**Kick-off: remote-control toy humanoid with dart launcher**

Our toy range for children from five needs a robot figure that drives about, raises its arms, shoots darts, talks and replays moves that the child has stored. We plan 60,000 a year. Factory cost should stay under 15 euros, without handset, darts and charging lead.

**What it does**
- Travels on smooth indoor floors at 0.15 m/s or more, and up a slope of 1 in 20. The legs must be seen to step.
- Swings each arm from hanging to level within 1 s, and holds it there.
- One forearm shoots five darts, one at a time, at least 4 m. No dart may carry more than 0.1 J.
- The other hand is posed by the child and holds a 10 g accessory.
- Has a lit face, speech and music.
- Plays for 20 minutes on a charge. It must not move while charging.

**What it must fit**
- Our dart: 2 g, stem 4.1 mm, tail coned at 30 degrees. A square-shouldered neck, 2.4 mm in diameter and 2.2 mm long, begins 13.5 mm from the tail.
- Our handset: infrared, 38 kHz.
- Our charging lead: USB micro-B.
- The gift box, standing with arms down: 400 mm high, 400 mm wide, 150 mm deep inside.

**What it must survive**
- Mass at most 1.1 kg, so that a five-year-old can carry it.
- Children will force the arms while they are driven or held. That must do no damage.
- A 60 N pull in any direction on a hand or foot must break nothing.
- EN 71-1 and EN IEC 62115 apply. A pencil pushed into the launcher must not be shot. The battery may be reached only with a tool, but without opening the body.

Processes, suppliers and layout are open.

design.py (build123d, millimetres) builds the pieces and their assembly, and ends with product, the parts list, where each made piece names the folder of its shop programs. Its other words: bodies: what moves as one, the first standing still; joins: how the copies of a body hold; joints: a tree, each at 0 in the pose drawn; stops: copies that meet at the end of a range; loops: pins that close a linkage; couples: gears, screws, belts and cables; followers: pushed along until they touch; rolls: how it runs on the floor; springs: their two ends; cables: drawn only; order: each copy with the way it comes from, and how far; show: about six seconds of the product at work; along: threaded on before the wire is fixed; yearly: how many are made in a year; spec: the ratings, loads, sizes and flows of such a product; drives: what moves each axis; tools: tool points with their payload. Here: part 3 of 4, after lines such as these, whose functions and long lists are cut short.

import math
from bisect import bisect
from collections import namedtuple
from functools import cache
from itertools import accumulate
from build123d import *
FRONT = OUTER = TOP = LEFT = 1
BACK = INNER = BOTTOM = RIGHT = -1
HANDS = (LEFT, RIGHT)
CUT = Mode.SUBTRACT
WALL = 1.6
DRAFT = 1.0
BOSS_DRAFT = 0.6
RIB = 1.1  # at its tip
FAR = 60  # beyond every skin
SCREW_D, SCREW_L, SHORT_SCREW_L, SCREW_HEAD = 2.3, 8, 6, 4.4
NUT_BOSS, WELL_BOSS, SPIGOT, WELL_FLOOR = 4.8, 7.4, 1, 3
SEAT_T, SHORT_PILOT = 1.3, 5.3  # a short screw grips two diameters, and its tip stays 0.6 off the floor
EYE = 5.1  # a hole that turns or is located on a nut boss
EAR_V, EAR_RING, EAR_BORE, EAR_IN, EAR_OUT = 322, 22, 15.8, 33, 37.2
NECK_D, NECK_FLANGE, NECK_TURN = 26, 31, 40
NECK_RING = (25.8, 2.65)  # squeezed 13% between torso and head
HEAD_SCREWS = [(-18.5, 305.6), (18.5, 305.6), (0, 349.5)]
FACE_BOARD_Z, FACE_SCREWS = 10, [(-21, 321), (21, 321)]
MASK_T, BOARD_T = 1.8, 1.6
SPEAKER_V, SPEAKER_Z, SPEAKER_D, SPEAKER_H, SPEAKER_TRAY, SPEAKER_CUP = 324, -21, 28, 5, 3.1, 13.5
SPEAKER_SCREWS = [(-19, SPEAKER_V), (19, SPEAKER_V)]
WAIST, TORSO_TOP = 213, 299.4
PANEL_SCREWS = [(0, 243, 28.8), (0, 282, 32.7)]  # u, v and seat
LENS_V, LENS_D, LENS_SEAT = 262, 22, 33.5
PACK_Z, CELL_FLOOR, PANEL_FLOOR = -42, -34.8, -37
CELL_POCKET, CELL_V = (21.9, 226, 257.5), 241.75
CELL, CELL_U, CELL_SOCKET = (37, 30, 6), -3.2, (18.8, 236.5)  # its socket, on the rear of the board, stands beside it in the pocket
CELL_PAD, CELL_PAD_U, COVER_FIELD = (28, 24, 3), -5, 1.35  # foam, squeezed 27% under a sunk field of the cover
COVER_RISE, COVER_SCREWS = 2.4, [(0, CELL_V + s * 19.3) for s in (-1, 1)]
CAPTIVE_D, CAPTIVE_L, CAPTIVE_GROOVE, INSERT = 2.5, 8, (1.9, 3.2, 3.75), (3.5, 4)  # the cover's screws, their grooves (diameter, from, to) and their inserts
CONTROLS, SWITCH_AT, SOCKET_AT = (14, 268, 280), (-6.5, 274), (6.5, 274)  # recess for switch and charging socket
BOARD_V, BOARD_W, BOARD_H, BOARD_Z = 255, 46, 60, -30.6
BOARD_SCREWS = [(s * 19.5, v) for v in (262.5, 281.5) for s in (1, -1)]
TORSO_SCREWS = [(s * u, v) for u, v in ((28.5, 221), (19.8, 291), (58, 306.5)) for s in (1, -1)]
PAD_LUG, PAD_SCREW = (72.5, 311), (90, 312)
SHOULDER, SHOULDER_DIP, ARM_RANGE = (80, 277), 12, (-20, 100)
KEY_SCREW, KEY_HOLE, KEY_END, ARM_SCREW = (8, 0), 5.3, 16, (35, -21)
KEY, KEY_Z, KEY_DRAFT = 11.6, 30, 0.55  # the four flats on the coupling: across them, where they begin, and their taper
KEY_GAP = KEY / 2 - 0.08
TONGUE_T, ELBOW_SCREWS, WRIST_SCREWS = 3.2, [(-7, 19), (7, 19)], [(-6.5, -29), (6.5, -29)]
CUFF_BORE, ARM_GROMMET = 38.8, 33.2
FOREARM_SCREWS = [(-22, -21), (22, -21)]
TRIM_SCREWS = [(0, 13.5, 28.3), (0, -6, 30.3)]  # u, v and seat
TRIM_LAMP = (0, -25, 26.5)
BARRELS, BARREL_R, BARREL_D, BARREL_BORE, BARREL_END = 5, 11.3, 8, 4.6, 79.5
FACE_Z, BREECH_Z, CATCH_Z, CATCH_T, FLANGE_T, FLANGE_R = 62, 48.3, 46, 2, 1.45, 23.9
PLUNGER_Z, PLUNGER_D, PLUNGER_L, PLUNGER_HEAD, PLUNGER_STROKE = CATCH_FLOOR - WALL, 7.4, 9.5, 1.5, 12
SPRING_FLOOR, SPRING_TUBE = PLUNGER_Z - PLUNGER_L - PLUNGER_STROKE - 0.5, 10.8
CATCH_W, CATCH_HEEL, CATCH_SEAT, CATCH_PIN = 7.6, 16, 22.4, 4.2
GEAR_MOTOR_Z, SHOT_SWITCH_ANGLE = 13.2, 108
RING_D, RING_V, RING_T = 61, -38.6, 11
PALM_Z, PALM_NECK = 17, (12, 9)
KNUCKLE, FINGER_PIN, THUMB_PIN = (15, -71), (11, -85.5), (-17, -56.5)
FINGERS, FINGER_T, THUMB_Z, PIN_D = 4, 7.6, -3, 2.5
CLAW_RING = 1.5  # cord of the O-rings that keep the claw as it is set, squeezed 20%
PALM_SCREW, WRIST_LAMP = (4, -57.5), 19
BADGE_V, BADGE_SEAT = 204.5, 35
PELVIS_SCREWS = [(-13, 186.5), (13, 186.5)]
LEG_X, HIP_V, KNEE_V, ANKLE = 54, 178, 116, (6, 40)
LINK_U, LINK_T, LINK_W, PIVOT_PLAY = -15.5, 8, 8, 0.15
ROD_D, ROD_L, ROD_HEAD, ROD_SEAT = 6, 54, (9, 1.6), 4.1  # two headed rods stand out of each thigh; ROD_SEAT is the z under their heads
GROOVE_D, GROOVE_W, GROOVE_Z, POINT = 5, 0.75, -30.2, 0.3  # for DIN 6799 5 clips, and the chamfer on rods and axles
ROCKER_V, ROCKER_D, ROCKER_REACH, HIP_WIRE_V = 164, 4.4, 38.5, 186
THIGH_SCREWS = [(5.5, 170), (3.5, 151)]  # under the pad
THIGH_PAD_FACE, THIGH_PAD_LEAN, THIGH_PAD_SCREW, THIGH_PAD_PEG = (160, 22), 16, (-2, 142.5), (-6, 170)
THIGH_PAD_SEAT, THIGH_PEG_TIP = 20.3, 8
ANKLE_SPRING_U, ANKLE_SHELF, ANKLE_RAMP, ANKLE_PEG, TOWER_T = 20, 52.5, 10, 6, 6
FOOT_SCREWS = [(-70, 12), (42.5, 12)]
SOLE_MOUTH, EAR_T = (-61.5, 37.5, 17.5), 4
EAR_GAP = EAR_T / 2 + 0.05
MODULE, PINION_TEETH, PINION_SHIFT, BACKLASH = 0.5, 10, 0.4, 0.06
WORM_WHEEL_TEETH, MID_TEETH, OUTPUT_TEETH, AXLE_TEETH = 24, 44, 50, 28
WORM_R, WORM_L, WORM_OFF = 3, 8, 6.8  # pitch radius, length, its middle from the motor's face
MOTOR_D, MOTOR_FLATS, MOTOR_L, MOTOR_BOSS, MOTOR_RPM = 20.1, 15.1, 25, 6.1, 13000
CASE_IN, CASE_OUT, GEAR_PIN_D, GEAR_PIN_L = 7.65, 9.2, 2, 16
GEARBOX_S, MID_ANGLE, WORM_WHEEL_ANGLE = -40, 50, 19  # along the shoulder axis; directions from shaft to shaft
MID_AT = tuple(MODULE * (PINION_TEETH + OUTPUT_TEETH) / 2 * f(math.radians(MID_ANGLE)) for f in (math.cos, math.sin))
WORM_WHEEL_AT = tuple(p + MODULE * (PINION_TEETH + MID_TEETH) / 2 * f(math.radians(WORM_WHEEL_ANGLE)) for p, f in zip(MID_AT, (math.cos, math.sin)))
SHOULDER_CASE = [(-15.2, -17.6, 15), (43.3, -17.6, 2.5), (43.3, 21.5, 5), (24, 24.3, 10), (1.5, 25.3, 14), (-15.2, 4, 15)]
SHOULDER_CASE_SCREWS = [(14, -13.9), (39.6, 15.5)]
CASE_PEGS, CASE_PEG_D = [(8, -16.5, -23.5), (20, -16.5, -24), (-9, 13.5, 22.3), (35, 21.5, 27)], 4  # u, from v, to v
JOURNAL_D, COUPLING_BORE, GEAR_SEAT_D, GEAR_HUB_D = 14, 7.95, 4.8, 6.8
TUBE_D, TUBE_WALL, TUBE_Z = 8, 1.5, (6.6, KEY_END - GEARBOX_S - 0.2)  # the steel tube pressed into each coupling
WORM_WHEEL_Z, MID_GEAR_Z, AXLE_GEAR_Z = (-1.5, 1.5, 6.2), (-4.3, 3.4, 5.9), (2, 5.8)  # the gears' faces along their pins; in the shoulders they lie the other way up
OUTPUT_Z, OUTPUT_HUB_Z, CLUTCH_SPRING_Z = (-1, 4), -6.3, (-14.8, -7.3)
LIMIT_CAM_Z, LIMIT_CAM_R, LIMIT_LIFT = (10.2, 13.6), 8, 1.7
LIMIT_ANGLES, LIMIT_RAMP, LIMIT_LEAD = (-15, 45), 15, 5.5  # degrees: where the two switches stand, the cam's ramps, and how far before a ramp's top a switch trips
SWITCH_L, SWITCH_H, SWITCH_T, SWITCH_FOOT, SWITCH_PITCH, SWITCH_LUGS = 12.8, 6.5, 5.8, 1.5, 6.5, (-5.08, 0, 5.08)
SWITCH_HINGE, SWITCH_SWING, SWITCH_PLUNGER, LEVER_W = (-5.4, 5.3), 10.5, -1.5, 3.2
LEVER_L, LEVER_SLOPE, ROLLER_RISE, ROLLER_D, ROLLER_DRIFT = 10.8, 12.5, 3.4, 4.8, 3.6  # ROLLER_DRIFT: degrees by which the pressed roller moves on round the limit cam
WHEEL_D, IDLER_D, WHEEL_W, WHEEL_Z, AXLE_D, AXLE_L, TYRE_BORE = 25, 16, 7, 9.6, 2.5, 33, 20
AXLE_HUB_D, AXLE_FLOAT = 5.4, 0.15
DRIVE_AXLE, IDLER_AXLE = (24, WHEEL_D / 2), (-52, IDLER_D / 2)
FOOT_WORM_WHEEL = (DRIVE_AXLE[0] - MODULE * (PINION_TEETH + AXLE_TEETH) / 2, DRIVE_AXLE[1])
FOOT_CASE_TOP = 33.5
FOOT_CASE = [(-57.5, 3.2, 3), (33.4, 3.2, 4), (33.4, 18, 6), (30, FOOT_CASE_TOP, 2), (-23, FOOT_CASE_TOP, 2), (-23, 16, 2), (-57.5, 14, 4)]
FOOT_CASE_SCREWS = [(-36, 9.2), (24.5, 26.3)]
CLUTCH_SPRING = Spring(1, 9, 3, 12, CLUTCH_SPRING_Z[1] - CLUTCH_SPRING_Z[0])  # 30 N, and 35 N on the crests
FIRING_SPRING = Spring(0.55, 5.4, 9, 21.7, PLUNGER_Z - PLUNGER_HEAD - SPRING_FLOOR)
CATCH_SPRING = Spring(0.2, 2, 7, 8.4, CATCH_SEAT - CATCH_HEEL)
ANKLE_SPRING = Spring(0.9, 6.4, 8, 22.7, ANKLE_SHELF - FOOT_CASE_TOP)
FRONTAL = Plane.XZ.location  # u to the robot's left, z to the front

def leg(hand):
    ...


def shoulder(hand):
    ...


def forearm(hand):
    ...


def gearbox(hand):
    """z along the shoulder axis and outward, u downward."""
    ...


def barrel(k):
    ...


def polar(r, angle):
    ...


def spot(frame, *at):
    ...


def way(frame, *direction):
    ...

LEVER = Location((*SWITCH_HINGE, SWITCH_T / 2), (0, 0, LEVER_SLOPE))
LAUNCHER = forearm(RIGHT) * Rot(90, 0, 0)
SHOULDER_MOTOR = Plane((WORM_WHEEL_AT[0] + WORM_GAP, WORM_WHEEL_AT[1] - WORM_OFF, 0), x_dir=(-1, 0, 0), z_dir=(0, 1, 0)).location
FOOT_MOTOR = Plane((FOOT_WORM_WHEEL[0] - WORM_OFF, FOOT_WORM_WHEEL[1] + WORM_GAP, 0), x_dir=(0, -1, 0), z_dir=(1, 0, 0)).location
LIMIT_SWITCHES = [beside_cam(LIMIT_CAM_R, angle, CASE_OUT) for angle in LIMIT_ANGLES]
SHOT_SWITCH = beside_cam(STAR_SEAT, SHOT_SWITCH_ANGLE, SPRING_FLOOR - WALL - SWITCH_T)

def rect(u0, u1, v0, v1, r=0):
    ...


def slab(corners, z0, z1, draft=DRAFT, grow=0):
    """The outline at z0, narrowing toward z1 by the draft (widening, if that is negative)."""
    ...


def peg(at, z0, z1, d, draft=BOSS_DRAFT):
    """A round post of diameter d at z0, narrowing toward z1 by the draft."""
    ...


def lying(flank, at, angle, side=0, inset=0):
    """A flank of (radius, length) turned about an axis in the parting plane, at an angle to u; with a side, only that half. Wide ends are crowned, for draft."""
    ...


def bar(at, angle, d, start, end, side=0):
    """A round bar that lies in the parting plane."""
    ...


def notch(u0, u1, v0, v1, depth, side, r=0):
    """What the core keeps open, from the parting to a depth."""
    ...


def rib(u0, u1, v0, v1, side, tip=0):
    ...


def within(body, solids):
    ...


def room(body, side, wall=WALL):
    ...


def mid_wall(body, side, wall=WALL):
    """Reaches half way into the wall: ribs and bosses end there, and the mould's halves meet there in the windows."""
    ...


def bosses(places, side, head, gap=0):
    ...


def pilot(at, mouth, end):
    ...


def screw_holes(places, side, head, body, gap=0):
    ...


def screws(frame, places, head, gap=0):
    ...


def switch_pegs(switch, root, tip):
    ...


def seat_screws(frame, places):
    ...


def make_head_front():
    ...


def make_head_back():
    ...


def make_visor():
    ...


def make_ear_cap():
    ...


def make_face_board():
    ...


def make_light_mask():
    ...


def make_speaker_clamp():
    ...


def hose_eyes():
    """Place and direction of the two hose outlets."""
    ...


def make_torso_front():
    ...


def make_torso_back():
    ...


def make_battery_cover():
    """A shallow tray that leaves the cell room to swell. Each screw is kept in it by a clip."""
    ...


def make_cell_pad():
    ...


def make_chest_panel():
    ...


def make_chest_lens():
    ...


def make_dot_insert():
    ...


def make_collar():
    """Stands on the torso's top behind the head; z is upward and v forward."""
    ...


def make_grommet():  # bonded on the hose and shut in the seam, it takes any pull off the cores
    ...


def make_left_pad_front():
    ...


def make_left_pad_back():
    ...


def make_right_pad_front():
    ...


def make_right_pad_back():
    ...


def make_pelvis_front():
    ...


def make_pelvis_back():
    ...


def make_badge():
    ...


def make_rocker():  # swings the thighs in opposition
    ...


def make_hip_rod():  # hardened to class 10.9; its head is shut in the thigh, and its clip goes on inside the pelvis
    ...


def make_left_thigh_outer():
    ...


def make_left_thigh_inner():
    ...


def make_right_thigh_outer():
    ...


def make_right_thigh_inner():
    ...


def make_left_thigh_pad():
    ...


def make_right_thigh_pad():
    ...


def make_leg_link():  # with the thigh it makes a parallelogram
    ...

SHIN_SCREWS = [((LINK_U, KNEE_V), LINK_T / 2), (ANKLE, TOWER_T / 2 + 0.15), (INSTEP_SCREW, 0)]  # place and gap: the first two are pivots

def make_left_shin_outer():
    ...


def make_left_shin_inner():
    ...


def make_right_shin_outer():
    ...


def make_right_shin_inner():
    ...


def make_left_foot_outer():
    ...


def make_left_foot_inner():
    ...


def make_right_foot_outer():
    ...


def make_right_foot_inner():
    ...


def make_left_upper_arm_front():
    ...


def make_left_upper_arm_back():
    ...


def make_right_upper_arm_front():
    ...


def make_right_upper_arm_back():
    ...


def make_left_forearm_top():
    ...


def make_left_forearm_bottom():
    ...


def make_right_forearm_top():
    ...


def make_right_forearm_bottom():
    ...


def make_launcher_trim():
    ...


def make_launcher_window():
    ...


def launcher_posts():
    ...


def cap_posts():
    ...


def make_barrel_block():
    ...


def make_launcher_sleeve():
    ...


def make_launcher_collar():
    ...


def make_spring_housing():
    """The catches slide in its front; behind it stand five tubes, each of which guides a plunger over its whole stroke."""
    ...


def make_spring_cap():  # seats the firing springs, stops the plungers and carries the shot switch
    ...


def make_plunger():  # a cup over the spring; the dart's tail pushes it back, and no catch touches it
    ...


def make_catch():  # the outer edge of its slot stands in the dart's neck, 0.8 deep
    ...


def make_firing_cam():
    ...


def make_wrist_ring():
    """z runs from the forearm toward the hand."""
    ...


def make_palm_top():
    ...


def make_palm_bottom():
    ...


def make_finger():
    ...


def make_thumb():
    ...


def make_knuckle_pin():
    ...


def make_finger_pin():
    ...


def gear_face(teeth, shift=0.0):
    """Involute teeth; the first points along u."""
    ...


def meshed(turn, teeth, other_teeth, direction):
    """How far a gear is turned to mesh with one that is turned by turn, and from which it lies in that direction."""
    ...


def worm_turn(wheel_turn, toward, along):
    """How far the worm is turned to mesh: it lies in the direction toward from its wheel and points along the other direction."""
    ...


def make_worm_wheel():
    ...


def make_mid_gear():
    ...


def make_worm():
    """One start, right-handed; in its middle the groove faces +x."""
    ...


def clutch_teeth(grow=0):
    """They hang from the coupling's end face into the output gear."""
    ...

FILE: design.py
def make_output_gear():
    """Loose on the coupling's shank, and pressed onto its teeth by the spring. It backs off along its own pinion, so no key carries torque while it slides:
    it slips at 0.27 N m, nearly three times the arm's weight (0.19 at a friction of 0.1, 0.5 at 0.3)."""
    z0, z1 = OUTPUT_Z
    with BuildPart() as gear:
        extrude(gear_face(OUTPUT_TEETH, -PINION_SHIFT).moved(Pos(0, 0, z0)), z1 - z0, dir=(0, 0, 1))
        add(peg((0, 0), z0, z1 - 2.4, 20.6, 0), mode=CUT)  # cored to a web
        add(peg((0, 0), z1 - 2.4, OUTPUT_HUB_Z, GEAR_HUB_D + 0.1))
        add([peg((0, 0), z1, z0, GEAR_SEAT_D + 0.2, 0), peg((0, 0), z0, OUTPUT_HUB_Z, GEAR_SEAT_D + 0.2, -BOSS_DRAFT)], mode=CUT)
        add(clutch_teeth(0.02), mode=CUT)
    return gear.part

def key_hole():
    return Solid.make_cylinder(KEY_HOLE / 2, 24, Plane((0, -12, KEY_SCREW[0] - GEARBOX_S), z_dir=(0, 1, 0)))


def coupling_bore(grow=0):
    return peg((0, 0), KEY_END - GEARBOX_S, OUTPUT_Z[1] + 2.5 - grow, COUPLING_BORE + 2 * grow, 0)


def limit_cam(hand):
    """Both switches are free within the arm's range. Its land presses one of them beyond the forward end and the other beyond the rear end, so the controller always knows the way back."""
    turns = [hand * angle for angle in ARM_RANGE]
    first, last = min(LIMIT_ANGLES) + min(turns) + ROLLER_DRIFT - LIMIT_LEAD, max(LIMIT_ANGLES) + max(turns) + ROLLER_DRIFT + LIMIT_LEAD
    with BuildSketch(Plane.XY.offset(LIMIT_CAM_Z[0])) as cam:
        with BuildLine():
            within_range = CenterArc((0, 0), LIMIT_CAM_R, first + LIMIT_RAMP, last - first - 2 * LIMIT_RAMP)
            beyond = CenterArc((0, 0), LIMIT_CAM_R + LIMIT_LIFT, last, 360 - last + first)
            Line(within_range @ 1, beyond @ 0)
            Line(beyond @ 1, within_range @ 0)
        make_face()
    return cam.sketch


def coupling(hand):
    """A tube that runs in the gearbox and in the yoke's wall, 19 apart."""
    (z0, z1), face, end, d = LIMIT_CAM_Z, OUTPUT_Z[1], KEY_END - GEARBOX_S, JOURNAL_D + 0.2
    tube = peg((0, 0), z1, end, d, KEY_DRAFT)
    with BuildPart() as part:
        extrude(limit_cam(hand), z1 - z0, dir=(0, 0, 1))
        add([tube.split(Plane.XY.offset(KEY_Z), Keep.BOTTOM), tube & slab(rect(-KEY / 2, KEY / 2, -KEY / 2, KEY / 2), KEY_Z, end, KEY_DRAFT)])
        add([peg((0, 0), z0, face, d, KEY_DRAFT), *clutch_teeth(), peg((0, 0), face, CLUTCH_SPRING_Z[0], GEAR_SEAT_D, KEY_DRAFT)])
        add([coupling_bore(), peg((0, 0), face + 2.5, -3.5, 2), pilot((0, 0), CLUTCH_SPRING_Z[0], -5.5), key_hole()], mode=CUT)
    return part.part


def make_left_coupling():
    return coupling(LEFT)


def make_right_coupling():
    return coupling(RIGHT)


def make_coupling_tube():  # takes the bending when a hand is pulled; the arm's screw boss crosses it
    with BuildPart() as tube:
        add(peg((0, 0), *TUBE_Z, TUBE_D, 0))
        add([peg((0, 0), TUBE_Z[0] - 1, TUBE_Z[1] + 1, TUBE_D - 2 * TUBE_WALL, 0), key_hole()], mode=CUT)
    return tube.part


# ======== Gearboxes

def motor_cradle(motor, side, rear=True):
    """Walls before and behind the can, and the half bores in them for its two bosses."""
    at, angle = spot(motor, 0, 0, 0)[:2], math.degrees(math.atan2(*way(motor, 0, 0, 1)[1::-1]))
    walls = [rib(u, u + RIB + 0.2, -4.4, 4.4, side).moved(Location((*at, 0), (0, 0, angle))) for u in [0.1] + [-MOTOR_L - RIB - 0.3] * rear]
    return walls, [bar(at, angle, MOTOR_BOSS + 0.1, -MOTOR_L - 4, 2.1)]


def pin_boss(at, side, span):
    """Stands 0.2 off the gear that runs on the pin."""
    return peg(at, span[-(side > 0)] + side * 0.2, side * FAR, 4.2, -BOSS_DRAFT)


def pin_bore(at, side):
    return peg(at, 0, side * (GEAR_PIN_L / 2 + 0.1), GEAR_PIN_D + 0.04, 0)


def shoulder_case(side, inset=0, past=0):
    body = slab(SHOULDER_CASE, -side * past, side * (CASE_OUT - inset), DRAFT, -inset)
    return body if side == OUTER else body.split(Plane((-8.3 + inset * 0.42, 0, -CASE_OUT + inset), z_dir=(1, 0, 1))).solid()


def shoulder_case_openings(side):
    u = spot(SHOULDER_MOTOR, 0, 0, 0)[0]
    return motor_cradle(SHOULDER_MOTOR, side)[1] + [notch(u + s * 6.6 - 1.3, u + s * 6.6 + 1.3, -20, -15, 1.6, side) for s in (1, -1)]


def shoulder_case_half(side):
    wall, gears = CASE_OUT - CASE_IN, ((MID_AT, MID_GEAR_Z), (WORM_WHEEL_AT, WORM_WHEEL_Z))
    with BuildPart() as half:
        add([shoulder_case(side), *(bar((u, 0), 90, CASE_PEG_D, *sorted((v0, v1)), side) for u, v0, v1 in CASE_PEGS)])
        add(room(shoulder_case, side, wall), mode=CUT)
        inside = mid_wall(shoulder_case, side, wall)
        add(within(inside, [*motor_cradle(SHOULDER_MOTOR, side, False)[0], *bosses(SHOULDER_CASE_SCREWS, side, OUTER), *(pin_boss(at, side, (-span[-1], -span[0])) for at, span in gears)]))
        add([*shoulder_case_openings(side), *screw_holes(SHOULDER_CASE_SCREWS, side, OUTER, inside), pin_bore(MID_AT, side), pin_bore(WORM_WHEEL_AT, side)], mode=CUT)
    return half.part


def make_shoulder_case_outer():
    with BuildPart() as case:
        add(shoulder_case_half(OUTER))
        add([peg((0, 0), CASE_IN + 0.5, OUTPUT_Z[1] + 0.3, JOURNAL_D + 4.6), peg((0, 0), CASE_OUT, LIMIT_CAM_Z[0] - 0.15, JOURNAL_D + 4.6)])  # the coupling's inner bearing; it keeps the output gear in
        add([pin for switch in LIMIT_SWITCHES for pin in switch_pegs(switch, CASE_OUT, CASE_OUT + 5)])
        add(peg((0, 0), LIMIT_CAM_Z[0], OUTPUT_Z[1], JOURNAL_D + 0.42), mode=CUT)
    return case.part


def make_shoulder_case_inner():
    with BuildPart() as case:
        add(shoulder_case_half(INNER))
        add(within(mid_wall(shoulder_case, INNER, CASE_OUT - CASE_IN), [peg(polar(9, angle), OUTPUT_Z[0] + 1.2, -FAR, 2, -BOSS_DRAFT) for angle in (135, 230, 320)]))  # centre the output gear until the coupling is in
        add(peg((0, 0), -5, -12, CLUTCH_SPRING.outer + 1.6, 0), mode=CUT)
    return case.part


def foot_case(side, inset=0, past=0):
    return slab(FOOT_CASE, -side * past, side * (CASE_OUT - inset), DRAFT, -inset)


def foot_case_openings(side):
    return [*motor_cradle(FOOT_MOTOR, side)[1], bar((-19.6, FOOT_CASE_TOP), 90, 3, -3, 2)]


def foot_case_half(side, head=OUTER):
    wall, (toe, heel) = CASE_OUT - CASE_IN, FOOT_SCREWS
    with BuildPart() as half:
        add(foot_case(side))
        add([slab([(ANKLE[0] - 7, FOOT_CASE_TOP - 1), (ANKLE[0] + 7, FOOT_CASE_TOP - 1), (ANKLE[0] + 5, 45.3, 4.6), (ANKLE[0] - 5, 45.3, 4.6)], 0, side * TOWER_T / 2),  # ankle tower
             slab(rect(toe[0] - 4.2, -56, 7.8, 16.2, 3), 0, side * EAR_T / 2), slab(rect(32, heel[0] + 4.2, 7.8, 16.2, 3), 0, side * EAR_T / 2),  # ears on the foot's bosses
             *(lying([(2.2, -1), (2.2, 2), (1.2, ANKLE_PEG)], (ANKLE[0] + s * ANKLE_SPRING_U, FOOT_CASE_TOP), 90, side) for s in (1, -1))])  # spring seats
        add(room(foot_case, side, wall), mode=CUT)
        inside = mid_wall(foot_case, side, wall)
        add(within(inside, [*motor_cradle(FOOT_MOTOR, side)[0], *bosses(FOOT_CASE_SCREWS, side, head), pin_boss(FOOT_WORM_WHEEL, side, WORM_WHEEL_Z)]))
        if side == OUTER:
            add(peg(DRIVE_AXLE, AXLE_GEAR_Z[1] + AXLE_FLOAT, CASE_IN + 0.5, AXLE_HUB_D, -BOSS_DRAFT))  # takes the axle gear's thrust, inside its gate
        add([*foot_case_openings(side), *screw_holes(FOOT_CASE_SCREWS, side, head, inside), pin_bore(FOOT_WORM_WHEEL, side)], mode=CUT)
        add([peg(at, -side, side * 12, EYE + 0.05, 0) for at in (ANKLE, toe, heel)] + [peg(at, 0, side * 12, AXLE_D + 0.15, 0) for at in (DRIVE_AXLE, IDLER_AXLE)], mode=CUT)
    return half.part


def make_foot_case_lid():
    return foot_case_half(OUTER)


def make_foot_case_base():
    return foot_case_half(INNER)


def make_axle_gear():
    with BuildPart() as gear:
        extrude(gear_face(AXLE_TEETH, -PINION_SHIFT).moved(Pos(0, 0, AXLE_GEAR_Z[0])), AXLE_GEAR_Z[1] - AXLE_GEAR_Z[0], dir=(0, 0, 1))
        add(peg((0, 0), AXLE_GEAR_Z[0], AXLE_FLOAT - CASE_IN, AXLE_HUB_D))
        Cylinder(AXLE_D / 2 - 0.04, 2 * CASE_OUT, mode=CUT)
        add(peg((0, 0), AXLE_GEAR_Z[0] - 1, -CASE_IN, AXLE_D + 0.1, -BOSS_DRAFT), mode=CUT)  # leads the axle in
    return gear.part


def make_axle():
    with BuildPart() as axle:
        Cylinder(AXLE_D / 2, AXLE_L)
        chamfer(axle.edges().filter_by(GeomType.CIRCLE), POINT)
    return axle.part


def wheel(d):
    """Rim, web and hub; pressed on the axle."""
    r, bore = d / 2, AXLE_D / 2 - 0.04
    with BuildPart() as part:
        with BuildSketch(Plane.XZ):
            Polygon((bore, 0), (2.7, 0), (2.85, WHEEL_W - WALL), (r - 1.6, WHEEL_W - WALL), (r - 1.45, 0), (r - 0.4, 0), (r, 0.6), (r, WHEEL_W - 0.6), (r - 0.4, WHEEL_W), (bore, WHEEL_W), align=None)
        revolve(axis=Axis.Z)
    return part.part


def make_wheel():
    return wheel(TYRE_BORE * 1.03)  # the tyre is stretched over it


def make_idler():
    return wheel(IDLER_D)


def make_tyre():
    with BuildPart() as tyre:
        Cylinder(WHEEL_D / 2, WHEEL_W, align=(Align.CENTER, Align.CENTER, Align.MIN))
        Hole(TYRE_BORE / 2)
        fillet(tyre.edges().filter_by(GeomType.CIRCLE), 0.8)
    return tyre.part


def coil(spring):
    with BuildPart() as tube:
        with BuildSketch():
            Circle(spring.outer / 2)
            Circle(spring.outer / 2 - spring.wire, mode=CUT)
        extrude(amount=spring.fitted)
    return tube.part


def make_clutch_spring():
    return coil(CLUTCH_SPRING)


def make_firing_spring():
    return coil(FIRING_SPRING)


def make_catch_spring():
    return coil(CATCH_SPRING)


def make_ankle_spring():
    return coil(ANKLE_SPRING)


def make_main_board():
    with BuildPart() as board:
        with BuildSketch():
            with Locations((0, BOARD_V)):
                RectangleRounded(BOARD_W, BOARD_H, 2)
            with Locations(*BOARD_SCREWS):
                Circle(2.7 / 2, mode=CUT)
            with Locations(SWITCH_AT), GridLocations(8.2, 0, 2, 1):
                Circle(0.75, mode=CUT)  # for the power switch's mounting lugs
        extrude(amount=BOARD_T)
    return board.part


# ======== Bought parts, to their catalogue sizes

DOWN = (Align.CENTER, Align.CENTER, Align.MAX)
UP = (Align.CENTER, Align.CENTER, Align.MIN)


def tapping_screw(length):
    with BuildPart() as screw:
        with BuildSketch(Plane.XZ):
            Polygon((0, -length), (0.25, -length), (SCREW_D / 2, 1.84 - length), (SCREW_D / 2, 0), (SCREW_HEAD / 2, 0), (SCREW_HEAD / 2, 1.1), (1.45, 1.9), (0, 1.9), align=None)
        revolve(axis=Axis.Z)
        with BuildSketch(Plane.XY.offset(1.9)):
            Rectangle(2.4, 0.6)
            Rectangle(0.6, 2.4)
        extrude(amount=-1, mode=CUT)
    return screw.part


def make_screw():
    return tapping_screw(SCREW_L)


def make_short_screw():
    return tapping_screw(SHORT_SCREW_L)


def make_gear_pin():
    with BuildPart() as pin:
        Cylinder(GEAR_PIN_D / 2, GEAR_PIN_L, align=UP)
        chamfer(pin.edges().filter_by(GeomType.CIRCLE), 0.2)
    return pin.part


def e_clip(groove, outside, thick):
    with BuildPart() as clip:
        with BuildSketch():
            Circle(outside / 2)
            Circle(groove / 2, mode=CUT)
            Polygon((0, -0.42 * groove), (0.3 * groove, -0.42 * groove), (outside, -0.8 * groove), (outside, 0.8 * groove), (0.3 * groove, 0.42 * groove), (0, 0.42 * groove), align=None, mode=CUT)
        extrude(amount=thick)
    return clip.part


def make_clip():
    return e_clip(GROOVE_D, 11, 0.7)


def make_cover_clip():
    return e_clip(CAPTIVE_GROOVE[0], 4.5, 0.5)


def make_cover_screw():
    r, (groove, near, far) = CAPTIVE_D / 2, CAPTIVE_GROOVE
    with BuildPart() as screw:
        with BuildSketch(Plane.XZ):
            Polygon((0, -CAPTIVE_L), (r - 0.3, -CAPTIVE_L), (r, 0.3 - CAPTIVE_L), (r, -far), (groove / 2, -far), (groove / 2, -near), (r, -near), (r, 0), (2.5, 0), (2.5, 0.9), (1.5, 2.1), (0, 2.1), align=None)
        revolve(axis=Axis.Z)
        with BuildSketch(Plane.XY.offset(2.1)):
            Rectangle(2.7, 0.6)
            Rectangle(0.6, 2.7)
        extrude(amount=-1.2, mode=CUT)
    return screw.part


def make_cover_insert():
    with BuildPart() as insert:
        Cylinder(INSERT[0] / 2, INSERT[1], align=DOWN)
        Hole(CAPTIVE_D / 2)
    return insert.part


def make_thrust_washer():
    with BuildPart() as washer:
        Cylinder(5, 1, align=UP)
        Hole(2.65)
    return washer.part


def make_clutch_washer():
    with BuildPart() as washer:
        Cylinder(4.5, 0.8, align=UP)
        Hole(1.6)
    return washer.part


def make_neck_ring():
    with BuildPart() as ring:
        Torus(sum(NECK_RING) / 2, NECK_RING[1] / 2)
    return ring.part


def make_claw_ring():
    with BuildPart() as ring:
        Torus((PIN_D + CLAW_RING) / 2, CLAW_RING / 2)
    return ring.part


def make_lamp():
    with BuildPart() as lamp:
        Cylinder(1.5, 5.15, align=UP)
        fillet(lamp.edges().sort_by(Axis.Z)[-1], 1.4)
        Cylinder(1.9, 1, align=UP)
        with Locations((-1.25, 0), (1.25, 0)):
            Box(0.5, 0.5, 4, align=DOWN)
    return lamp.part


def make_motor():
    with BuildPart() as motor:
        for top, length, less in ((0, MOTOR_L - 5, 0), (5 - MOTOR_L, 5, 1)):  # can and end cap
            with BuildSketch(Plane.XY.offset(top)):
                Circle((MOTOR_D - less) / 2)
                Rectangle(MOTOR_D, MOTOR_FLATS - less, mode=Mode.INTERSECT)
            extrude(amount=-length)
        fillet(motor.faces().sort_by(Axis.Z)[-1].edges(), 0.9)
        Cylinder(MOTOR_BOSS / 2, 1.6, align=UP)
        Cylinder(1.02, 5.2, mode=CUT)
        with Locations((0, 0, -MOTOR_L)):
            Cylinder(MOTOR_BOSS / 2, 1.5, align=DOWN)
            with Locations((-6.6, 0), (6.6, 0)):
                Box(0.4, 2, 3, align=DOWN)  # terminals
    return motor.part


def make_motor_shaft():
    with BuildPart() as shaft:
        with Locations((0, 0, -2.5)):
            Cylinder(1, 11.5, align=UP)
        chamfer(shaft.edges().group_by(Axis.Z)[-1], 0.2)
    return shaft.part


def make_gear_motor():
    with BuildPart() as motor:
        Box(12, 10, 1.5, align=DOWN)
        with Locations((0, 0, -8)):
            Box(12, 10, 1, align=DOWN)
        with Locations((4.9, -3.9, -0.5), (-4.9, 3.9, -0.5)):
            Cylinder(1, 8, align=DOWN)  # posts between the plates
        with Locations((-1.8, -1.8, -8.2)):
            Cylinder(2.9, 3.2, align=UP)  # a middle gear
        Cylinder(2, 0.8, align=UP)
        Cylinder(1.53, 4, mode=CUT)
        with Locations((-4.5, 0), (4.5, 0)):
            Cylinder(0.8, 4, mode=CUT)
        with BuildSketch(Plane.XY.offset(-9)):
            Circle(6)
            Rectangle(13, 10, mode=Mode.INTERSECT)
        extrude(amount=-15)
        with Locations((0, 0, -24)):
            Cylinder(2.5, 1, align=DOWN)
            with Locations((-4, 0), (4, 0)):
                Box(0.4, 1.8, 3, align=DOWN)  # terminals
    return motor.part


def make_gear_motor_shaft():
    with BuildPart() as shaft:
        with Locations((0, 0, -4.5)):
            Cylinder(1.5, 14.5, align=UP)
            Cylinder(3.9, 2.8, align=UP)  # the last gear
        with Locations((0, 1, 1)):
            Box(3, 3, 10, align=(Align.CENTER, Align.MIN, Align.MIN), mode=CUT)
    return shaft.part


def make_microswitch():
    top = SWITCH_H - SWITCH_FOOT
    with BuildPart() as case:
        with Locations((0, top - SWITCH_H / 2, SWITCH_T / 2)):
            Box(SWITCH_L, SWITCH_H, SWITCH_T)
        chamfer(case.edges().filter_by(Axis.Z), 0.4)
        with Locations(*[(s * SWITCH_PITCH / 2, 0, SWITCH_T / 2) for s in (1, -1)]):
            Cylinder(1, SWITCH_T, mode=CUT)
        with Locations((SWITCH_PLUNGER, top - 1.4, SWITCH_T / 2)):
            Box(2.5, 2.8, 1.7, mode=CUT)  # the plunger's guide
        with Locations((*SWITCH_HINGE, SWITCH_T / 2)):
            Cylinder(0.65, LEVER_W + 0.2, mode=CUT)  # groove for the lever's hinge
        with BuildSketch(Plane.XY.offset(SWITCH_T - 1.2)):
            with Locations((0, top - SWITCH_H / 2)):
                Rectangle(SWITCH_L, SWITCH_H)
                Rectangle(SWITCH_L - 0.4, SWITCH_H - 0.4, mode=CUT)
        extrude(amount=0.15, mode=CUT)  # joint of case and cover
    return case.part


def make_microswitch_lever():
    foot, tip = SWITCH_H - SWITCH_FOOT - 1, (SWITCH_PLUNGER - SWITCH_HINGE[0]) * math.tan(math.radians(LEVER_SLOPE)) + SWITCH_HINGE[1] - 0.1
    with BuildPart() as lever:
        with Locations(LEVER):
            Cylinder(0.6, LEVER_W)
            with Locations((LEVER_L / 2, 0)):
                Box(LEVER_L, 0.3, LEVER_W)
            with Locations(*[(LEVER_L, ROLLER_RISE / 2 + 0.3, s * (LEVER_W / 2 - 0.15)) for s in (1, -1)]):
                Box(2, ROLLER_RISE + 0.9, 0.3)  # ears
            with Locations((LEVER_L, ROLLER_RISE)):
                Cylinder(ROLLER_D / 2, LEVER_W - 0.6)
                Cylinder(0.6, LEVER_W + 0.4)
        with Locations(Location((SWITCH_PLUNGER, (foot + tip) / 2, SWITCH_T / 2), (90, 0, 0))):
            Cylinder(0.8, tip - foot)  # the plunger, which follows the lever
    return lever.part


def make_microswitch_terminals():
    with BuildPart() as terminals:
        with Locations(*[(x, -SWITCH_FOOT - 1.75, SWITCH_T / 2) for x in SWITCH_LUGS]):
            Box(0.5, 3.5, 1.2)
    return terminals.part


def make_power_switch():
    with BuildPart() as body:
        Box(8.6, 4.4, 4.5, align=UP)
        with Locations((0, 0, 4.5)):
            Box(4.2, 1.7, 2, mode=CUT)
    return body.part


def make_power_switch_lever():
    with BuildPart() as lever:
        with Locations((-1, 0, 3.55)):
            Box(2, 1.5, 4.95, align=UP)
    return lever.part


def make_charging_socket():  # USB micro-B, 6.9 x 1.85 inside
    with BuildPart() as socket:
        with BuildSketch():
            RectangleRounded(7.5, 2.9, 0.5)
        extrude(amount=6)
        with BuildSketch(Plane.XY.offset(6)):
            RectangleRounded(6.9, 1.85, 0.4)
            Rectangle(5, 0.6, mode=CUT)
        extrude(amount=-3.5, mode=CUT)
    return socket.part


def make_cell():
    length, width, thick = CELL
    with BuildPart() as cell:
        with Locations((-1.5, 0)):
            Box(length - 3, width, thick, align=UP)
        fillet(cell.edges().filter_by(Axis.X), 1.5)
        with Locations((length / 2 - 1.5, 0, thick / 2)):
            Box(3, width - 1.5, thick - 1.4)  # protection board under tape
    return cell.part


def make_speaker():
    r = SPEAKER_D / 2
    with BuildPart() as speaker:
        with BuildSketch(Plane.XZ):
            Polygon((0, -0.8), (4.9, -2), (r - 2.8, -0.6), (r - 2, -0.6), (r - 2, 0), (r, 0), (r, -1.1), (r - 2.3, -1.1), (r - 2.6, -SPEAKER_TRAY), (SPEAKER_CUP / 2, -SPEAKER_TRAY), (SPEAKER_CUP / 2, -SPEAKER_H), (0, -SPEAKER_H), align=None)
        revolve(axis=Axis.Z)
        with Locations((0, -10.4, -SPEAKER_TRAY)):
            Box(5, 1.8, 0.8, align=DOWN)  # solder pads
    return speaker.part


# ======== Assembly

FLIP = Rot(180, 0, 0)
MID_TURN = meshed(0, OUTPUT_TEETH, PINION_TEETH, MID_ANGLE)
SHOULDER_WHEEL_TURN = meshed(MID_TURN, MID_TEETH, PINION_TEETH, WORM_WHEEL_ANGLE)
FOOT_WHEEL_TURN = meshed(0, AXLE_TEETH, PINION_TEETH, 180)
MOTORS = [gearbox(hand) * SHOULDER_MOTOR for hand in HANDS] + [leg(hand) * FOOT_MOTOR for hand in HANDS]
WORM_TURNS = [worm_turn(SHOULDER_WHEEL_TURN, 0, 90)] * 2 + [worm_turn(FOOT_WHEEL_TURN, 90, 0)] * 2
WORM_WHEELS = [gearbox(hand) * Pos(*WORM_WHEEL_AT) * Rot(0, 0, SHOULDER_WHEEL_TURN) for hand in HANDS] + [leg(hand) * Pos(*FOOT_WORM_WHEEL) * Rot(0, 0, FOOT_WHEEL_TURN) for hand in HANDS]
MID_GEARS = [gearbox(hand) * Pos(*MID_AT) * Rot(0, 0, MID_TURN) for hand in HANDS]
MICROSWITCHES = [gearbox(hand) * switch for hand in HANDS for switch in LIMIT_SWITCHES] + [LAUNCHER * SHOT_SWITCH]
GROMMETS = [FRONTAL * Pos(*at) * Rot(0, 0, angle) * Pos(-1, 0) * Rot(0, 90, 0) for at, angle in hose_eyes()] + [forearm(hand) * Pos(hand * ARM_GROMMET, 0) * Rot(0, 90 * hand, 0) for hand in HANDS]
WRIST = forearm(LEFT) * Pos(0, RING_V) * Rot(90, 0, 0)
LAMPS = [FRONTAL * Pos(0, LENS_V, LENS_SEAT - WALL - 1), forearm(RIGHT) * Pos(*TRIM_LAMP) * Pos(0, 0, -1), WRIST * Pos(WRIST_LAMP, 0, 3)]
RODS = [leg(hand) * Pos(u, HIP_V, hand * ROD_SEAT) * Rot(90 - 90 * hand, 0, 0) for u in (0, LINK_U) for hand in HANDS]
CLIP_WAY = 40  # the rods' clips go on from behind and above, at this slope
CLIPS = [Pos(spot(rod, 0, 0, GROOVE_Z)) * Rot(180 + CLIP_WAY, 0, 0) * Plane.YZ.offset(-0.35).location for rod in RODS]
COVER_SEATS = [FRONTAL * Pos(*at, PACK_Z - COVER_RISE - WALL) * FLIP for at in COVER_SCREWS]
POWER_SWITCH = FRONTAL * Pos(*SWITCH_AT, BOARD_Z) * FLIP
SPEAKER = FRONTAL * Pos(0, SPEAKER_V, SPEAKER_Z) * FLIP
FINGER_LEVELS = [(k - FINGERS / 2) * FINGER_T for k in range(FINGERS)]


def wheel_places(axle):
    return [leg(hand) * Pos(*axle, s * WHEEL_Z) * Rot(90 - 90 * s, 0, 0) for hand in HANDS for s in (1, -1)]


def sided(places, hand):
    return [(hand * u, v) for u, v in places]


SCREWS = {
    "head": screws(FRONTAL, HEAD_SCREWS, BACK),
    "face": [FRONTAL * Pos(*at, FACE_BOARD_Z) * FLIP for at in FACE_SCREWS],
    "torso": screws(FRONTAL, TORSO_SCREWS, BACK),
    "board": [FRONTAL * Pos(*at, BOARD_Z + BOARD_T) for at in BOARD_SCREWS],
    "pelvis": screws(FRONTAL, PELVIS_SCREWS, BACK),
    "launcher": [LAUNCHER * Pos(*at, PLUNGER_Z) * FLIP for at in launcher_posts()],
    "cap": [LAUNCHER * Pos(*at, SPRING_FLOOR - WALL) * FLIP for at in cap_posts()],
    "palm": screws(forearm(LEFT), [PALM_SCREW], BOTTOM),
    **{(name, hand): places for hand in HANDS for name, places in {
        "pad": screws(FRONTAL, sided([PAD_LUG, PAD_SCREW], hand), BACK),
        "gearbox": screws(gearbox(hand), SHOULDER_CASE_SCREWS, OUTER),
        "clutch": [gearbox(hand) * Pos(0, 0, CLUTCH_SPRING_Z[0] - 0.8) * FLIP],
        "upper arm": screws(shoulder(hand), sided([KEY_SCREW], hand), BACK, KEY_GAP) + screws(shoulder(hand), sided([ARM_SCREW], hand), BACK),
        "forearm": screws(forearm(hand), ELBOW_SCREWS + WRIST_SCREWS * (hand == LEFT), BOTTOM, TONGUE_T / 2) + screws(forearm(hand), FOREARM_SCREWS, BOTTOM),
        "thigh": screws(leg(hand), THIGH_SCREWS, hand),
        "shin": [place for at, gap in SHIN_SCREWS for place in screws(leg(hand), [at], -hand, gap)],
        "foot case": screws(leg(hand), FOOT_CASE_SCREWS, OUTER),
        "foot": screws(leg(hand), FOOT_SCREWS, -hand, EAR_GAP),
    }.items()},
}
SHORT_SCREWS = {
    "speaker": [FRONTAL * Pos(*at, SPEAKER_Z + SPEAKER_TRAY + SEAT_T) for at in SPEAKER_SCREWS],
    "panel": seat_screws(FRONTAL, PANEL_SCREWS),
    "trim": seat_screws(forearm(RIGHT), TRIM_SCREWS),
    **{("thigh pad", hand): screws(leg(hand), [THIGH_PAD_SCREW], hand, THIGH_PAD_SEAT + SEAT_T - WELL_FLOOR) for hand in HANDS},
}


def copies(make, places):
    part = make()
    return [place * part for place in places]


if __name__ == "__main__":
    assembly = Compound(children=[
        FRONTAL * make_torso_back(),  # Torso back-1
        FRONTAL * make_torso_front(),  # Torso front-1
        FRONTAL * make_chest_panel(),  # Chest panel-1
        FRONTAL * Pos(0, LENS_V, LENS_SEAT) * make_chest_lens(),  # Chest lens-1
        FRONTAL * make_dot_insert(),  # Dot insert-1
        Pos(0, 0, TORSO_TOP) * Rot(0, 0, 180) * make_collar(),  # Collar-1
        FRONTAL * Pos(0, 0, PACK_Z) * make_battery_cover(),  # Battery cover-1
        FRONTAL * Pos(CELL_PAD_U, CELL_V, PACK_Z - COVER_RISE + COVER_FIELD) * make_cell_pad(),  # Cell pad-1
        *copies(make_cover_screw, COVER_SEATS),  # Cover screw
        *copies(make_cover_clip, [seat * Pos(0, 0, 0.02 - CAPTIVE_GROOVE[2]) * Rot(0, 0, turn) for seat, turn in zip(COVER_SEATS, (90, -90))]),  # Cover clip
        *copies(make_cover_insert, [FRONTAL * Pos(*at, PACK_Z) * FLIP for at in COVER_SCREWS]),  # Cover insert
        FRONTAL * Pos(CELL_U, CELL_V, CELL_FLOOR - CELL[2] - 0.05) * make_cell(),  # Cell-1
        FRONTAL * Pos(0, 0, BOARD_Z) * make_main_board(),  # Main board-1
        POWER_SWITCH * make_power_switch(),  # Power switch-1
        POWER_SWITCH * make_power_switch_lever(),  # Power switch lever-1
        FRONTAL * Pos(*SOCKET_AT, BOARD_Z) * FLIP * make_charging_socket(),  # Charging socket-1
        *copies(make_lamp, LAMPS),  # Lamp
        *copies(make_grommet, GROMMETS),  # Grommet
        FRONTAL * make_left_pad_front(),  # Left pad front-1
        FRONTAL * make_left_pad_back(),  # Left pad back-1
        FRONTAL * make_right_pad_front(),  # Right pad front-1
        FRONTAL * make_right_pad_back(),  # Right pad back-1
        FRONTAL * make_head_front(),  # Head front-1
        FRONTAL * make_head_back(),  # Head back-1
        FRONTAL * make_visor(),  # Visor-1
        *copies(make_ear_cap, [Pos(hand * (EAR_OUT + 0.1), 0, EAR_V) * Rot(0, 90 * hand, 0) for hand in HANDS]),  # Ear cap
        FRONTAL * Pos(0, 0, FACE_BOARD_Z) * make_face_board(),  # Face board-1
        FRONTAL * Pos(0, 0, FACE_BOARD_Z + BOARD_T) * make_light_mask(),  # Light mask-1
        SPEAKER * Rot(0, 0, 180) * make_speaker(),  # Speaker-1
        FRONTAL * Pos(0, SPEAKER_V, SPEAKER_Z + SPEAKER_TRAY) * make_speaker_clamp(),  # Speaker clamp-1
        Pos(0, 0, TORSO_TOP + 1.05) * make_neck_ring(),  # Neck ring-1
        *copies(make_shoulder_case_outer, map(gearbox, HANDS)),  # Shoulder case outer
        *copies(make_shoulder_case_inner, map(gearbox, HANDS)),  # Shoulder case inner
        *copies(make_motor, MOTORS),  # Motor
        *copies(make_motor_shaft, MOTORS),  # Motor shaft
        *copies(make_worm, [motor * Pos(0, 0, WORM_OFF) * Rot(0, 0, turn) for motor, turn in zip(MOTORS, WORM_TURNS)]),  # Worm
        *copies(make_worm_wheel, [place * FLIP for place in WORM_WHEELS[:2]] + WORM_WHEELS[2:]),  # Worm wheel
        *copies(make_mid_gear, [place * FLIP for place in MID_GEARS]),  # Mid gear
        *copies(make_gear_pin, [place * Pos(0, 0, -GEAR_PIN_L / 2) for place in WORM_WHEELS + MID_GEARS]),  # Gear pin
        *copies(make_output_gear, map(gearbox, HANDS)),  # Output gear
        *copies(make_thrust_washer, [gearbox(hand) * Pos(0, 0, CLUTCH_SPRING_Z[1]) for hand in HANDS]),  # Thrust washer
        *copies(make_clutch_spring, [gearbox(hand) * Pos(0, 0, CLUTCH_SPRING_Z[0]) for hand in HANDS]),  # Clutch spring
        *copies(make_clutch_washer, [gearbox(hand) * Pos(0, 0, CLUTCH_SPRING_Z[0] - 0.8) for hand in HANDS]),  # Clutch washer

        gearbox(LEFT) * make_left_coupling(),  # Left coupling-1
        gearbox(RIGHT) * make_right_coupling(),  # Right coupling-1
        *copies(make_coupling_tube, map(gearbox, HANDS)),  # Coupling tube
        *copies(make_microswitch, MICROSWITCHES),  # Microswitch
        *copies(make_microswitch_lever, MICROSWITCHES),  # Microswitch lever
        *copies(make_microswitch_terminals, MICROSWITCHES),  # Microswitch terminals
        shoulder(LEFT) * make_left_upper_arm_front(),  # Left upper arm front-1
        shoulder(LEFT) * make_left_upper_arm_back(),  # Left upper arm back-1
        shoulder(RIGHT) * make_right_upper_arm_front(),  # Right upper arm front-1
        shoulder(RIGHT) * make_right_upper_arm_back(),  # Right upper arm back-1
        forearm(LEFT) * make_left_forearm_top(),  # Left forearm top-1
        forearm(LEFT) * make_left_forearm_bottom(),  # Left forearm bottom-1
        forearm(RIGHT) * make_right_forearm_top(),  # Right forearm top-1
        forearm(RIGHT) * make_right_forearm_bottom(),  # Right forearm bottom-1
        forearm(RIGHT) * make_launcher_trim(),  # Launcher trim-1
        forearm(RIGHT) * make_launcher_window(),  # Launcher window-1
        LAUNCHER * make_barrel_block(),  # Barrel block-1
        LAUNCHER * make_launcher_sleeve(),  # Launcher sleeve-1
        LAUNCHER * make_launcher_collar(),  # Launcher collar-1
        LAUNCHER * make_spring_housing(),  # Spring housing-1
        LAUNCHER * make_spring_cap(),  # Spring cap-1
        LAUNCHER * make_firing_cam(),  # Firing cam-1
        LAUNCHER * Pos(0, 0, GEAR_MOTOR_Z) * make_gear_motor(),  # Gear motor-1
        LAUNCHER * Pos(0, 0, GEAR_MOTOR_Z) * make_gear_motor_shaft(),  # Gear motor shaft-1
        *copies(make_plunger, [LAUNCHER * barrel(k) * Pos(BARREL_R, 0, PLUNGER_Z) for k in range(BARRELS)]),  # Plunger
        *copies(make_firing_spring, [LAUNCHER * barrel(k) * Pos(BARREL_R, 0, SPRING_FLOOR) for k in range(BARRELS)]),  # Firing spring
        *copies(make_catch, [LAUNCHER * barrel(k) * Pos(0, 0, CATCH_Z) for k in range(BARRELS)]),  # Catch
        *copies(make_catch_spring, [LAUNCHER * barrel(k) * Pos(CATCH_HEEL, 0, CATCH_Z + CATCH_T / 2) * Rot(0, 90, 0) for k in range(BARRELS)]),  # Catch spring
        WRIST * make_wrist_ring(),  # Wrist ring-1
        forearm(LEFT) * make_palm_top(),  # Palm top-1
        forearm(LEFT) * make_palm_bottom(),  # Palm bottom-1
        forearm(LEFT) * Pos(0, 0, THUMB_Z) * make_thumb(),  # Thumb-1
        *copies(make_finger, [forearm(LEFT) * Pos(0, 0, z) for z in FINGER_LEVELS]),  # Finger
        *copies(make_claw_ring, [forearm(LEFT) * Pos(*at, z + CLAW_RING) for at, z in [*((KNUCKLE, z) for z in FINGER_LEVELS), (THUMB_PIN, THUMB_Z), (THUMB_PIN, THUMB_Z + 2 * CLAW_RING)]]),  # Claw ring
        *copies(make_knuckle_pin, [forearm(LEFT) * Pos(*at, PALM_Z + 0.7) for at in (KNUCKLE, THUMB_PIN)]),  # Knuckle pin
        forearm(LEFT) * Pos(*FINGER_PIN, FINGERS * FINGER_T / 2) * make_finger_pin(),  # Finger pin-1
        FRONTAL * make_pelvis_front(),  # Pelvis front-1
        FRONTAL * make_pelvis_back(),  # Pelvis back-1
        FRONTAL * Pos(0, 0, BADGE_SEAT) * make_badge(),  # Badge-1
        FRONTAL * Pos(0, ROCKER_V) * make_rocker(),  # Rocker-1
        *copies(make_hip_rod, RODS),  # Hip rod
        *copies(make_clip, CLIPS),  # Clip
        leg(LEFT) * make_left_thigh_outer(),  # Left thigh outer-1
        leg(LEFT) * make_left_thigh_inner(),  # Left thigh inner-1
        leg(RIGHT) * make_right_thigh_outer(),  # Right thigh outer-1
        leg(RIGHT) * make_right_thigh_inner(),  # Right thigh inner-1
        leg(LEFT) * make_left_thigh_pad(),  # Left thigh pad-1
        leg(RIGHT) * make_right_thigh_pad(),  # Right thigh pad-1
        *copies(make_leg_link, [leg(hand) * Pos(LINK_U, KNEE_V) for hand in HANDS]),  # Leg link
        leg(LEFT) * make_left_shin_outer(),  # Left shin outer-1
        leg(LEFT) * make_left_shin_inner(),  # Left shin inner-1
        leg(RIGHT) * make_right_shin_outer(),  # Right shin outer-1
        leg(RIGHT) * make_right_shin_inner(),  # Right shin inner-1
        *copies(make_ankle_spring, [leg(hand) * Pos(ANKLE[0] + s * ANKLE_SPRING_U, FOOT_CASE_TOP) * Rot(-90, 0, 0) for hand in HANDS for s in (1, -1)]),  # Ankle spring
        leg(LEFT) * make_left_foot_outer(),  # Left foot outer-1
        leg(LEFT) * make_left_foot_inner(),  # Left foot inner-1
        leg(RIGHT) * make_right_foot_outer(),  # Right foot outer-1
        leg(RIGHT) * make_right_foot_inner(),  # Right foot inner-1
        *copies(make_foot_case_lid, map(leg, HANDS)),  # Foot case lid
        *copies(make_foot_case_base, map(leg, HANDS)),  # Foot case base
        *copies(make_axle, [leg(hand) * Pos(*at) for at in (DRIVE_AXLE, IDLER_AXLE) for hand in HANDS]),  # Axle
        *copies(make_axle_gear, [leg(hand) * Pos(*DRIVE_AXLE) for hand in HANDS]),  # Axle gear
        *copies(make_wheel, wheel_places(DRIVE_AXLE)),  # Wheel
        *copies(make_tyre, wheel_places(DRIVE_AXLE)),  # Tyre
        *copies(make_idler, wheel_places(IDLER_AXLE)),  # Idler
        *copies(make_screw, [place for places in SCREWS.values() for place in places]),  # Screw
        *copies(make_short_screw, [place for places in SHORT_SCREWS.values() for place in places]),  # Short screw
    ])


# ======== The product

NAME = {LEFT: "left", RIGHT: "right"}
NUMBER = {LEFT: 1, RIGHT: 2}
BLUE, ORANGE, GREY, BLACK, WHITE, SILVER = "#14509f plastic", "#f26a1e plastic", "#4b4748 plastic", "black plastic", "white plastic", "#b4b4b8 paint"
MADE = {
    ("ABS", BLUE): ["Head front", "Head back", "Chest panel", "Collar", "Pelvis front", "Pelvis back", "Launcher sleeve", "Leg link",
                    *(f"{hand} {half}" for hand in ("Left", "Right") for half in ("pad front", "pad back", "forearm top", "forearm bottom", "thigh outer", "thigh inner", "shin outer", "shin inner", "foot outer", "foot inner"))],
    ("ABS", SILVER): ["Torso front", "Torso back", "Battery cover", "Launcher trim", "Left upper arm front", "Left upper arm back", "Right upper arm front", "Right upper arm back"],
    ("ABS", GREY): ["Palm top", "Palm bottom", "Thumb", "Finger", "Left thigh pad", "Right thigh pad", "Badge"],
    ("ABS", BLACK): ["Light mask", "Speaker clamp", "Shoulder case outer", "Shoulder case inner", "Spring housing", "Spring cap"],
    ("ABS", ORANGE): ["Barrel block"],
    ("PC", ORANGE): ["Chest lens", "Dot insert", "Launcher window", "Launcher collar", "Wrist ring", "Ear cap"],  # clear and tinted, so that the lamps shine through
    ("PC", BLACK): ["Visor"],  # smoked; it passes infrared and the face's light
    ("acetal (POM)", WHITE): ["Worm", "Mid gear", "Axle gear", "Left coupling", "Right coupling", "Firing cam", "Plunger", "Rocker", "Wheel", "Idler"],
    ("acetal (POM)", BLACK): ["Foot case lid", "Foot case base"],
    ("PA6", WHITE): ["Worm wheel", "Output gear", "Catch"],
    ("foam", "black foam"): ["Cell pad"],
    ("TPE", "black rubber"): ["Tyre", "Grommet"],
    ("cold-heading steel C10C", "nickel steel"): ["Knuckle pin", "Finger pin", "Axle"],
    ("bolt steel 23MnB4", "nickel steel"): ["Hip rod"],
    ("precision steel tube E355", "nickel steel"): ["Coupling tube"],
    ("spring steel", "steel"): ["Clutch spring", "Firing spring", "Catch spring", "Ankle spring"],
    ("FR4", "green plastic"): ["Main board", "Face board"],
}
MOTOR = f"small brushed DC motor 130, 3.7 V, {MOTOR_RPM} rpm, knurled shaft, suppressor fitted"
MOTOR_SPEED = 0.75 * MOTOR_RPM * 6  # degrees a second under load
GEAR_MOTOR = "micro metal gear motor N20, 3 V, 60 rpm"
MICROSWITCH = "subminiature microswitch with lever, roller, 13 x 6, 3 A, PCB"
SLIDE_SWITCH = "upright PCB slide switch SPDT, 0.5 A 50 V, 2 mm travel"
BOUGHT = {
    "Screw": {"bought": f"TAPPING {SCREW_D}x{SCREW_L}"},
    "Short screw": {"bought": f"TAPPING {SCREW_D}x{SHORT_SCREW_L}"},
    "Gear pin": {"bought": f"ISO2338 {GEAR_PIN_D}x{GEAR_PIN_L}"},
    "Clip": {"bought": f"DIN6799 {GROOVE_D}", "flexible": True},
    "Cover clip": {"bought": f"DIN6799 {CAPTIVE_GROOVE[0]}", "flexible": True},
    "Cover screw": {"bought": f"captive pan head screw M{CAPTIVE_D} x {CAPTIVE_L}, grooved shank, cross recess", "material": "steel", "finish": "zinc steel", "grams": 0.5,
                    "threads": [{"male": True, "d": CAPTIVE_D, "pitch": 0.45, "from": [0, 0, -CAPTIVE_GROOVE[2]], "to": [0, 0, -CAPTIVE_L]}]},
    "Cover insert": {"bought": f"INSERT M{CAPTIVE_D}x{INSERT[1]}"},
    "Thrust washer": {"bought": "ISO7089 M5"},
    "Neck ring": {"bought": f"ORING {NECK_RING[0]}x{NECK_RING[1]}", "material": "silicone"},
    "Claw ring": {"bought": f"ORING {PIN_D}x{CLAW_RING}"},
    "Lamp": {"bought": "LED 3"},
    "Clutch washer": {"bought": "large washer M3, 9 x 0.8", "material": "steel", "finish": "zinc steel", "grams": 0.35},
    "Motor": {"bought": MOTOR, "material": "steel", "finish": "zinc steel", "grams": 16.6},
    "Motor shaft": {"bought": MOTOR, "material": "steel", "finish": "steel", "grams": 0.27},
    "Gear motor": {"bought": GEAR_MOTOR, "material": "steel", "finish": "zinc steel", "grams": 8.5},
    "Gear motor shaft": {"bought": GEAR_MOTOR, "material": "steel", "finish": "steel", "grams": 1.5},
    "Microswitch": {"bought": MICROSWITCH, "material": "pbt", "finish": BLACK, "grams": 0.45},
    "Microswitch terminals": {"bought": MICROSWITCH, "material": "brass", "finish": "silver-plated", "grams": 0.066},
    "Microswitch lever": {"bought": MICROSWITCH, "material": "stainless steel 301", "finish": "stainless steel", "grams": 0.2},
    "Power switch": {"bought": SLIDE_SWITCH, "material": "steel", "finish": "zinc steel", "grams": 0.37},
    "Power switch lever": {"bought": SLIDE_SWITCH, "material": "PA6", "finish": BLACK, "grams": 0.03},
    "Charging socket": {"bought": "USB micro-B socket, upright, PCB", "material": "steel", "finish": "nickel steel", "grams": 0.4},
    "Cell": {"bought": "high-rate lithium polymer pouch cell 603035, 3.7 V, 600 mAh, 15C, with 8 A protection board, thermistor and JST XH plug", "material": "aluminium", "finish": "blue plastic", "grams": 12.8},
    "Speaker": {"bought": "mylar cone loudspeaker, 28 round, 8 ohm, 0.5 W", "material": "steel", "finish": "zinc steel", "grams": 5.5},
}


def numbered(piece, *numbers):
    return [f"{piece}-{n}" for n in numbers]


def ones(*pieces):
    return [f"{piece}-1" for piece in pieces]


def screws_of(*keys):
    out = []
    for piece, groups in (("Screw", SCREWS), ("Short screw", SHORT_SCREWS)):
        owners = [key for key, places in groups.items() for _ in places]
        out += [f"{piece}-{n}" for n, key in enumerate(owners, 1) if key in keys]
    return out


def put(names, frame=None, direction=(0, 0, 1), travel=30):
    step = {"put": [names] if isinstance(names, str) else names}
    return step if frame is None else {**step, "from": way(frame, *direction), "travel": travel}


def group(name, *steps):
    return {"group": name, "steps": list(steps)}


def hinge(name, on, frame, at, axis, **more):
    """Each joint moves the body of its own name."""
    return {"name": name, "type": "hinge", "on": on, "moves": name, "at": spot(frame, *at), "axis": way(frame, *axis), **more}


def slide(name, on, frame, at, axis, travel, **more):
    return {**hinge(name, on, frame, at, axis, range=list(travel), **more), "type": "slide"}


def stop(joint, at, *between):
    return {"joint": joint, "at": at, "between": list(between)}


def couple(follows, drive, ratio, *between):
    return {"follows": follows, "drive": drive, "ratio": ratio, "between": list(between)}


def pressed(one, *others):
    return [[other, one, "press"] for other in others]


def glued(one, *others):
    return [[other, one, "glue"] for other in others]


ABOVE, BELOW, WORLD = (0, 0, 1), (0, 0, -1), Location()
bodies = {"torso": []}
joins, joints, stops, loops, couples, followers, springs, drives, order = ([] for _ in range(9))


def add_motor(n, name, on):
    bodies[f"{name} rotor"] = numbered("Motor shaft", n) + numbered("Worm", n)
    bodies[f"{name} worm wheel"] = numbered("Worm wheel", n)
    joins.extend(pressed(f"Motor shaft-{n}", f"Worm-{n}"))
    joints.extend([hinge(f"{name} rotor", on, MOTORS[n - 1], (0, 0, WORM_OFF), ABOVE), hinge(f"{name} worm wheel", on, WORM_WHEELS[n - 1], (0, 0, 0), ABOVE)])
    order.append(group(f"{name} motor", put([f"Motor-{n}", f"Motor shaft-{n}"]), put(f"Worm-{n}", MOTORS[n - 1], ABOVE, 12)))


def add_microswitch(n, name, on, holder, cam):
    bodies[name] = numbered("Microswitch lever", n)
    joins.extend(glued(holder, f"Microswitch-{n}"))
    joints.append(hinge(name, on, MICROSWITCHES[n - 1] * LEVER, (0, 0, 0), BELOW, range=[0, SWITCH_SWING]))
    followers.append({"joint": name, "between": [f"Microswitch lever-{n}", cam], "toward": -1})


def microswitch(n):
    return [f"Microswitch-{n}", f"Microswitch lever-{n}", f"Microswitch terminals-{n}"]


# ---- Head: turned by hand, and held by a rubber ring
bodies["neck"] = ones("Head front", "Head back", "Visor", "Face board", "Light mask", "Speaker", "Speaker clamp") + numbered("Ear cap", 1, 2) + screws_of("head", "face", "speaker")
joins += glued("Visor-1", "Ear cap-1", "Ear cap-2")  # the caps reach on into the head, and pin the visor to it
joints.append(hinge("neck", "torso", WORLD, (0, 0, TORSO_TOP), ABOVE, range=[-NECK_TURN, NECK_TURN], holds_by=["Neck ring-1", "Head back-1"]))
stops += [stop("neck", s * NECK_TURN, "Head back-1", "Torso back-1") for s in (1, -1)]
order += [group("face", put("Head front-1"), put("Light mask-1", FRONTAL, BELOW), put("Face board-1", FRONTAL, BELOW), put(screws_of("face"), FRONTAL, BELOW)),
          group("head", put("Head back-1"), put("Speaker-1", FRONTAL), put("Speaker clamp-1", FRONTAL), put(screws_of("speaker"), FRONTAL), put("@face", FRONTAL), put(screws_of("head"), FRONTAL, BELOW, 45),
                put("Visor-1", FRONTAL, ABOVE, 55), put("Ear cap-1", WORLD, (1, 0, 0), 12), put("Ear cap-2", WORLD, (-1, 0, 0), 12), {"put": ["Neck ring-1"], "in_place": "opened"})]

# ---- Launcher: a turn of the cam lifts the five catches out of their darts, one after another. Gears, bearings, clutches, cams and catches get silicone grease.
bodies["firing cam"] = ones("Firing cam", "Gear motor shaft")
joins += glued("Right forearm top-1", "Lamp-2") + glued("Launcher trim-1", "Launcher window-1")
launcher_joints = [hinge("firing cam", "right shoulder", LAUNCHER, (0, 0, CATCH_Z), ABOVE)]
drives.append({"joint": "firing cam", "by": ones("Gear motor", "Gear motor shaft"), "rated": 0.04, "peak": 0.12, "speed": 360})
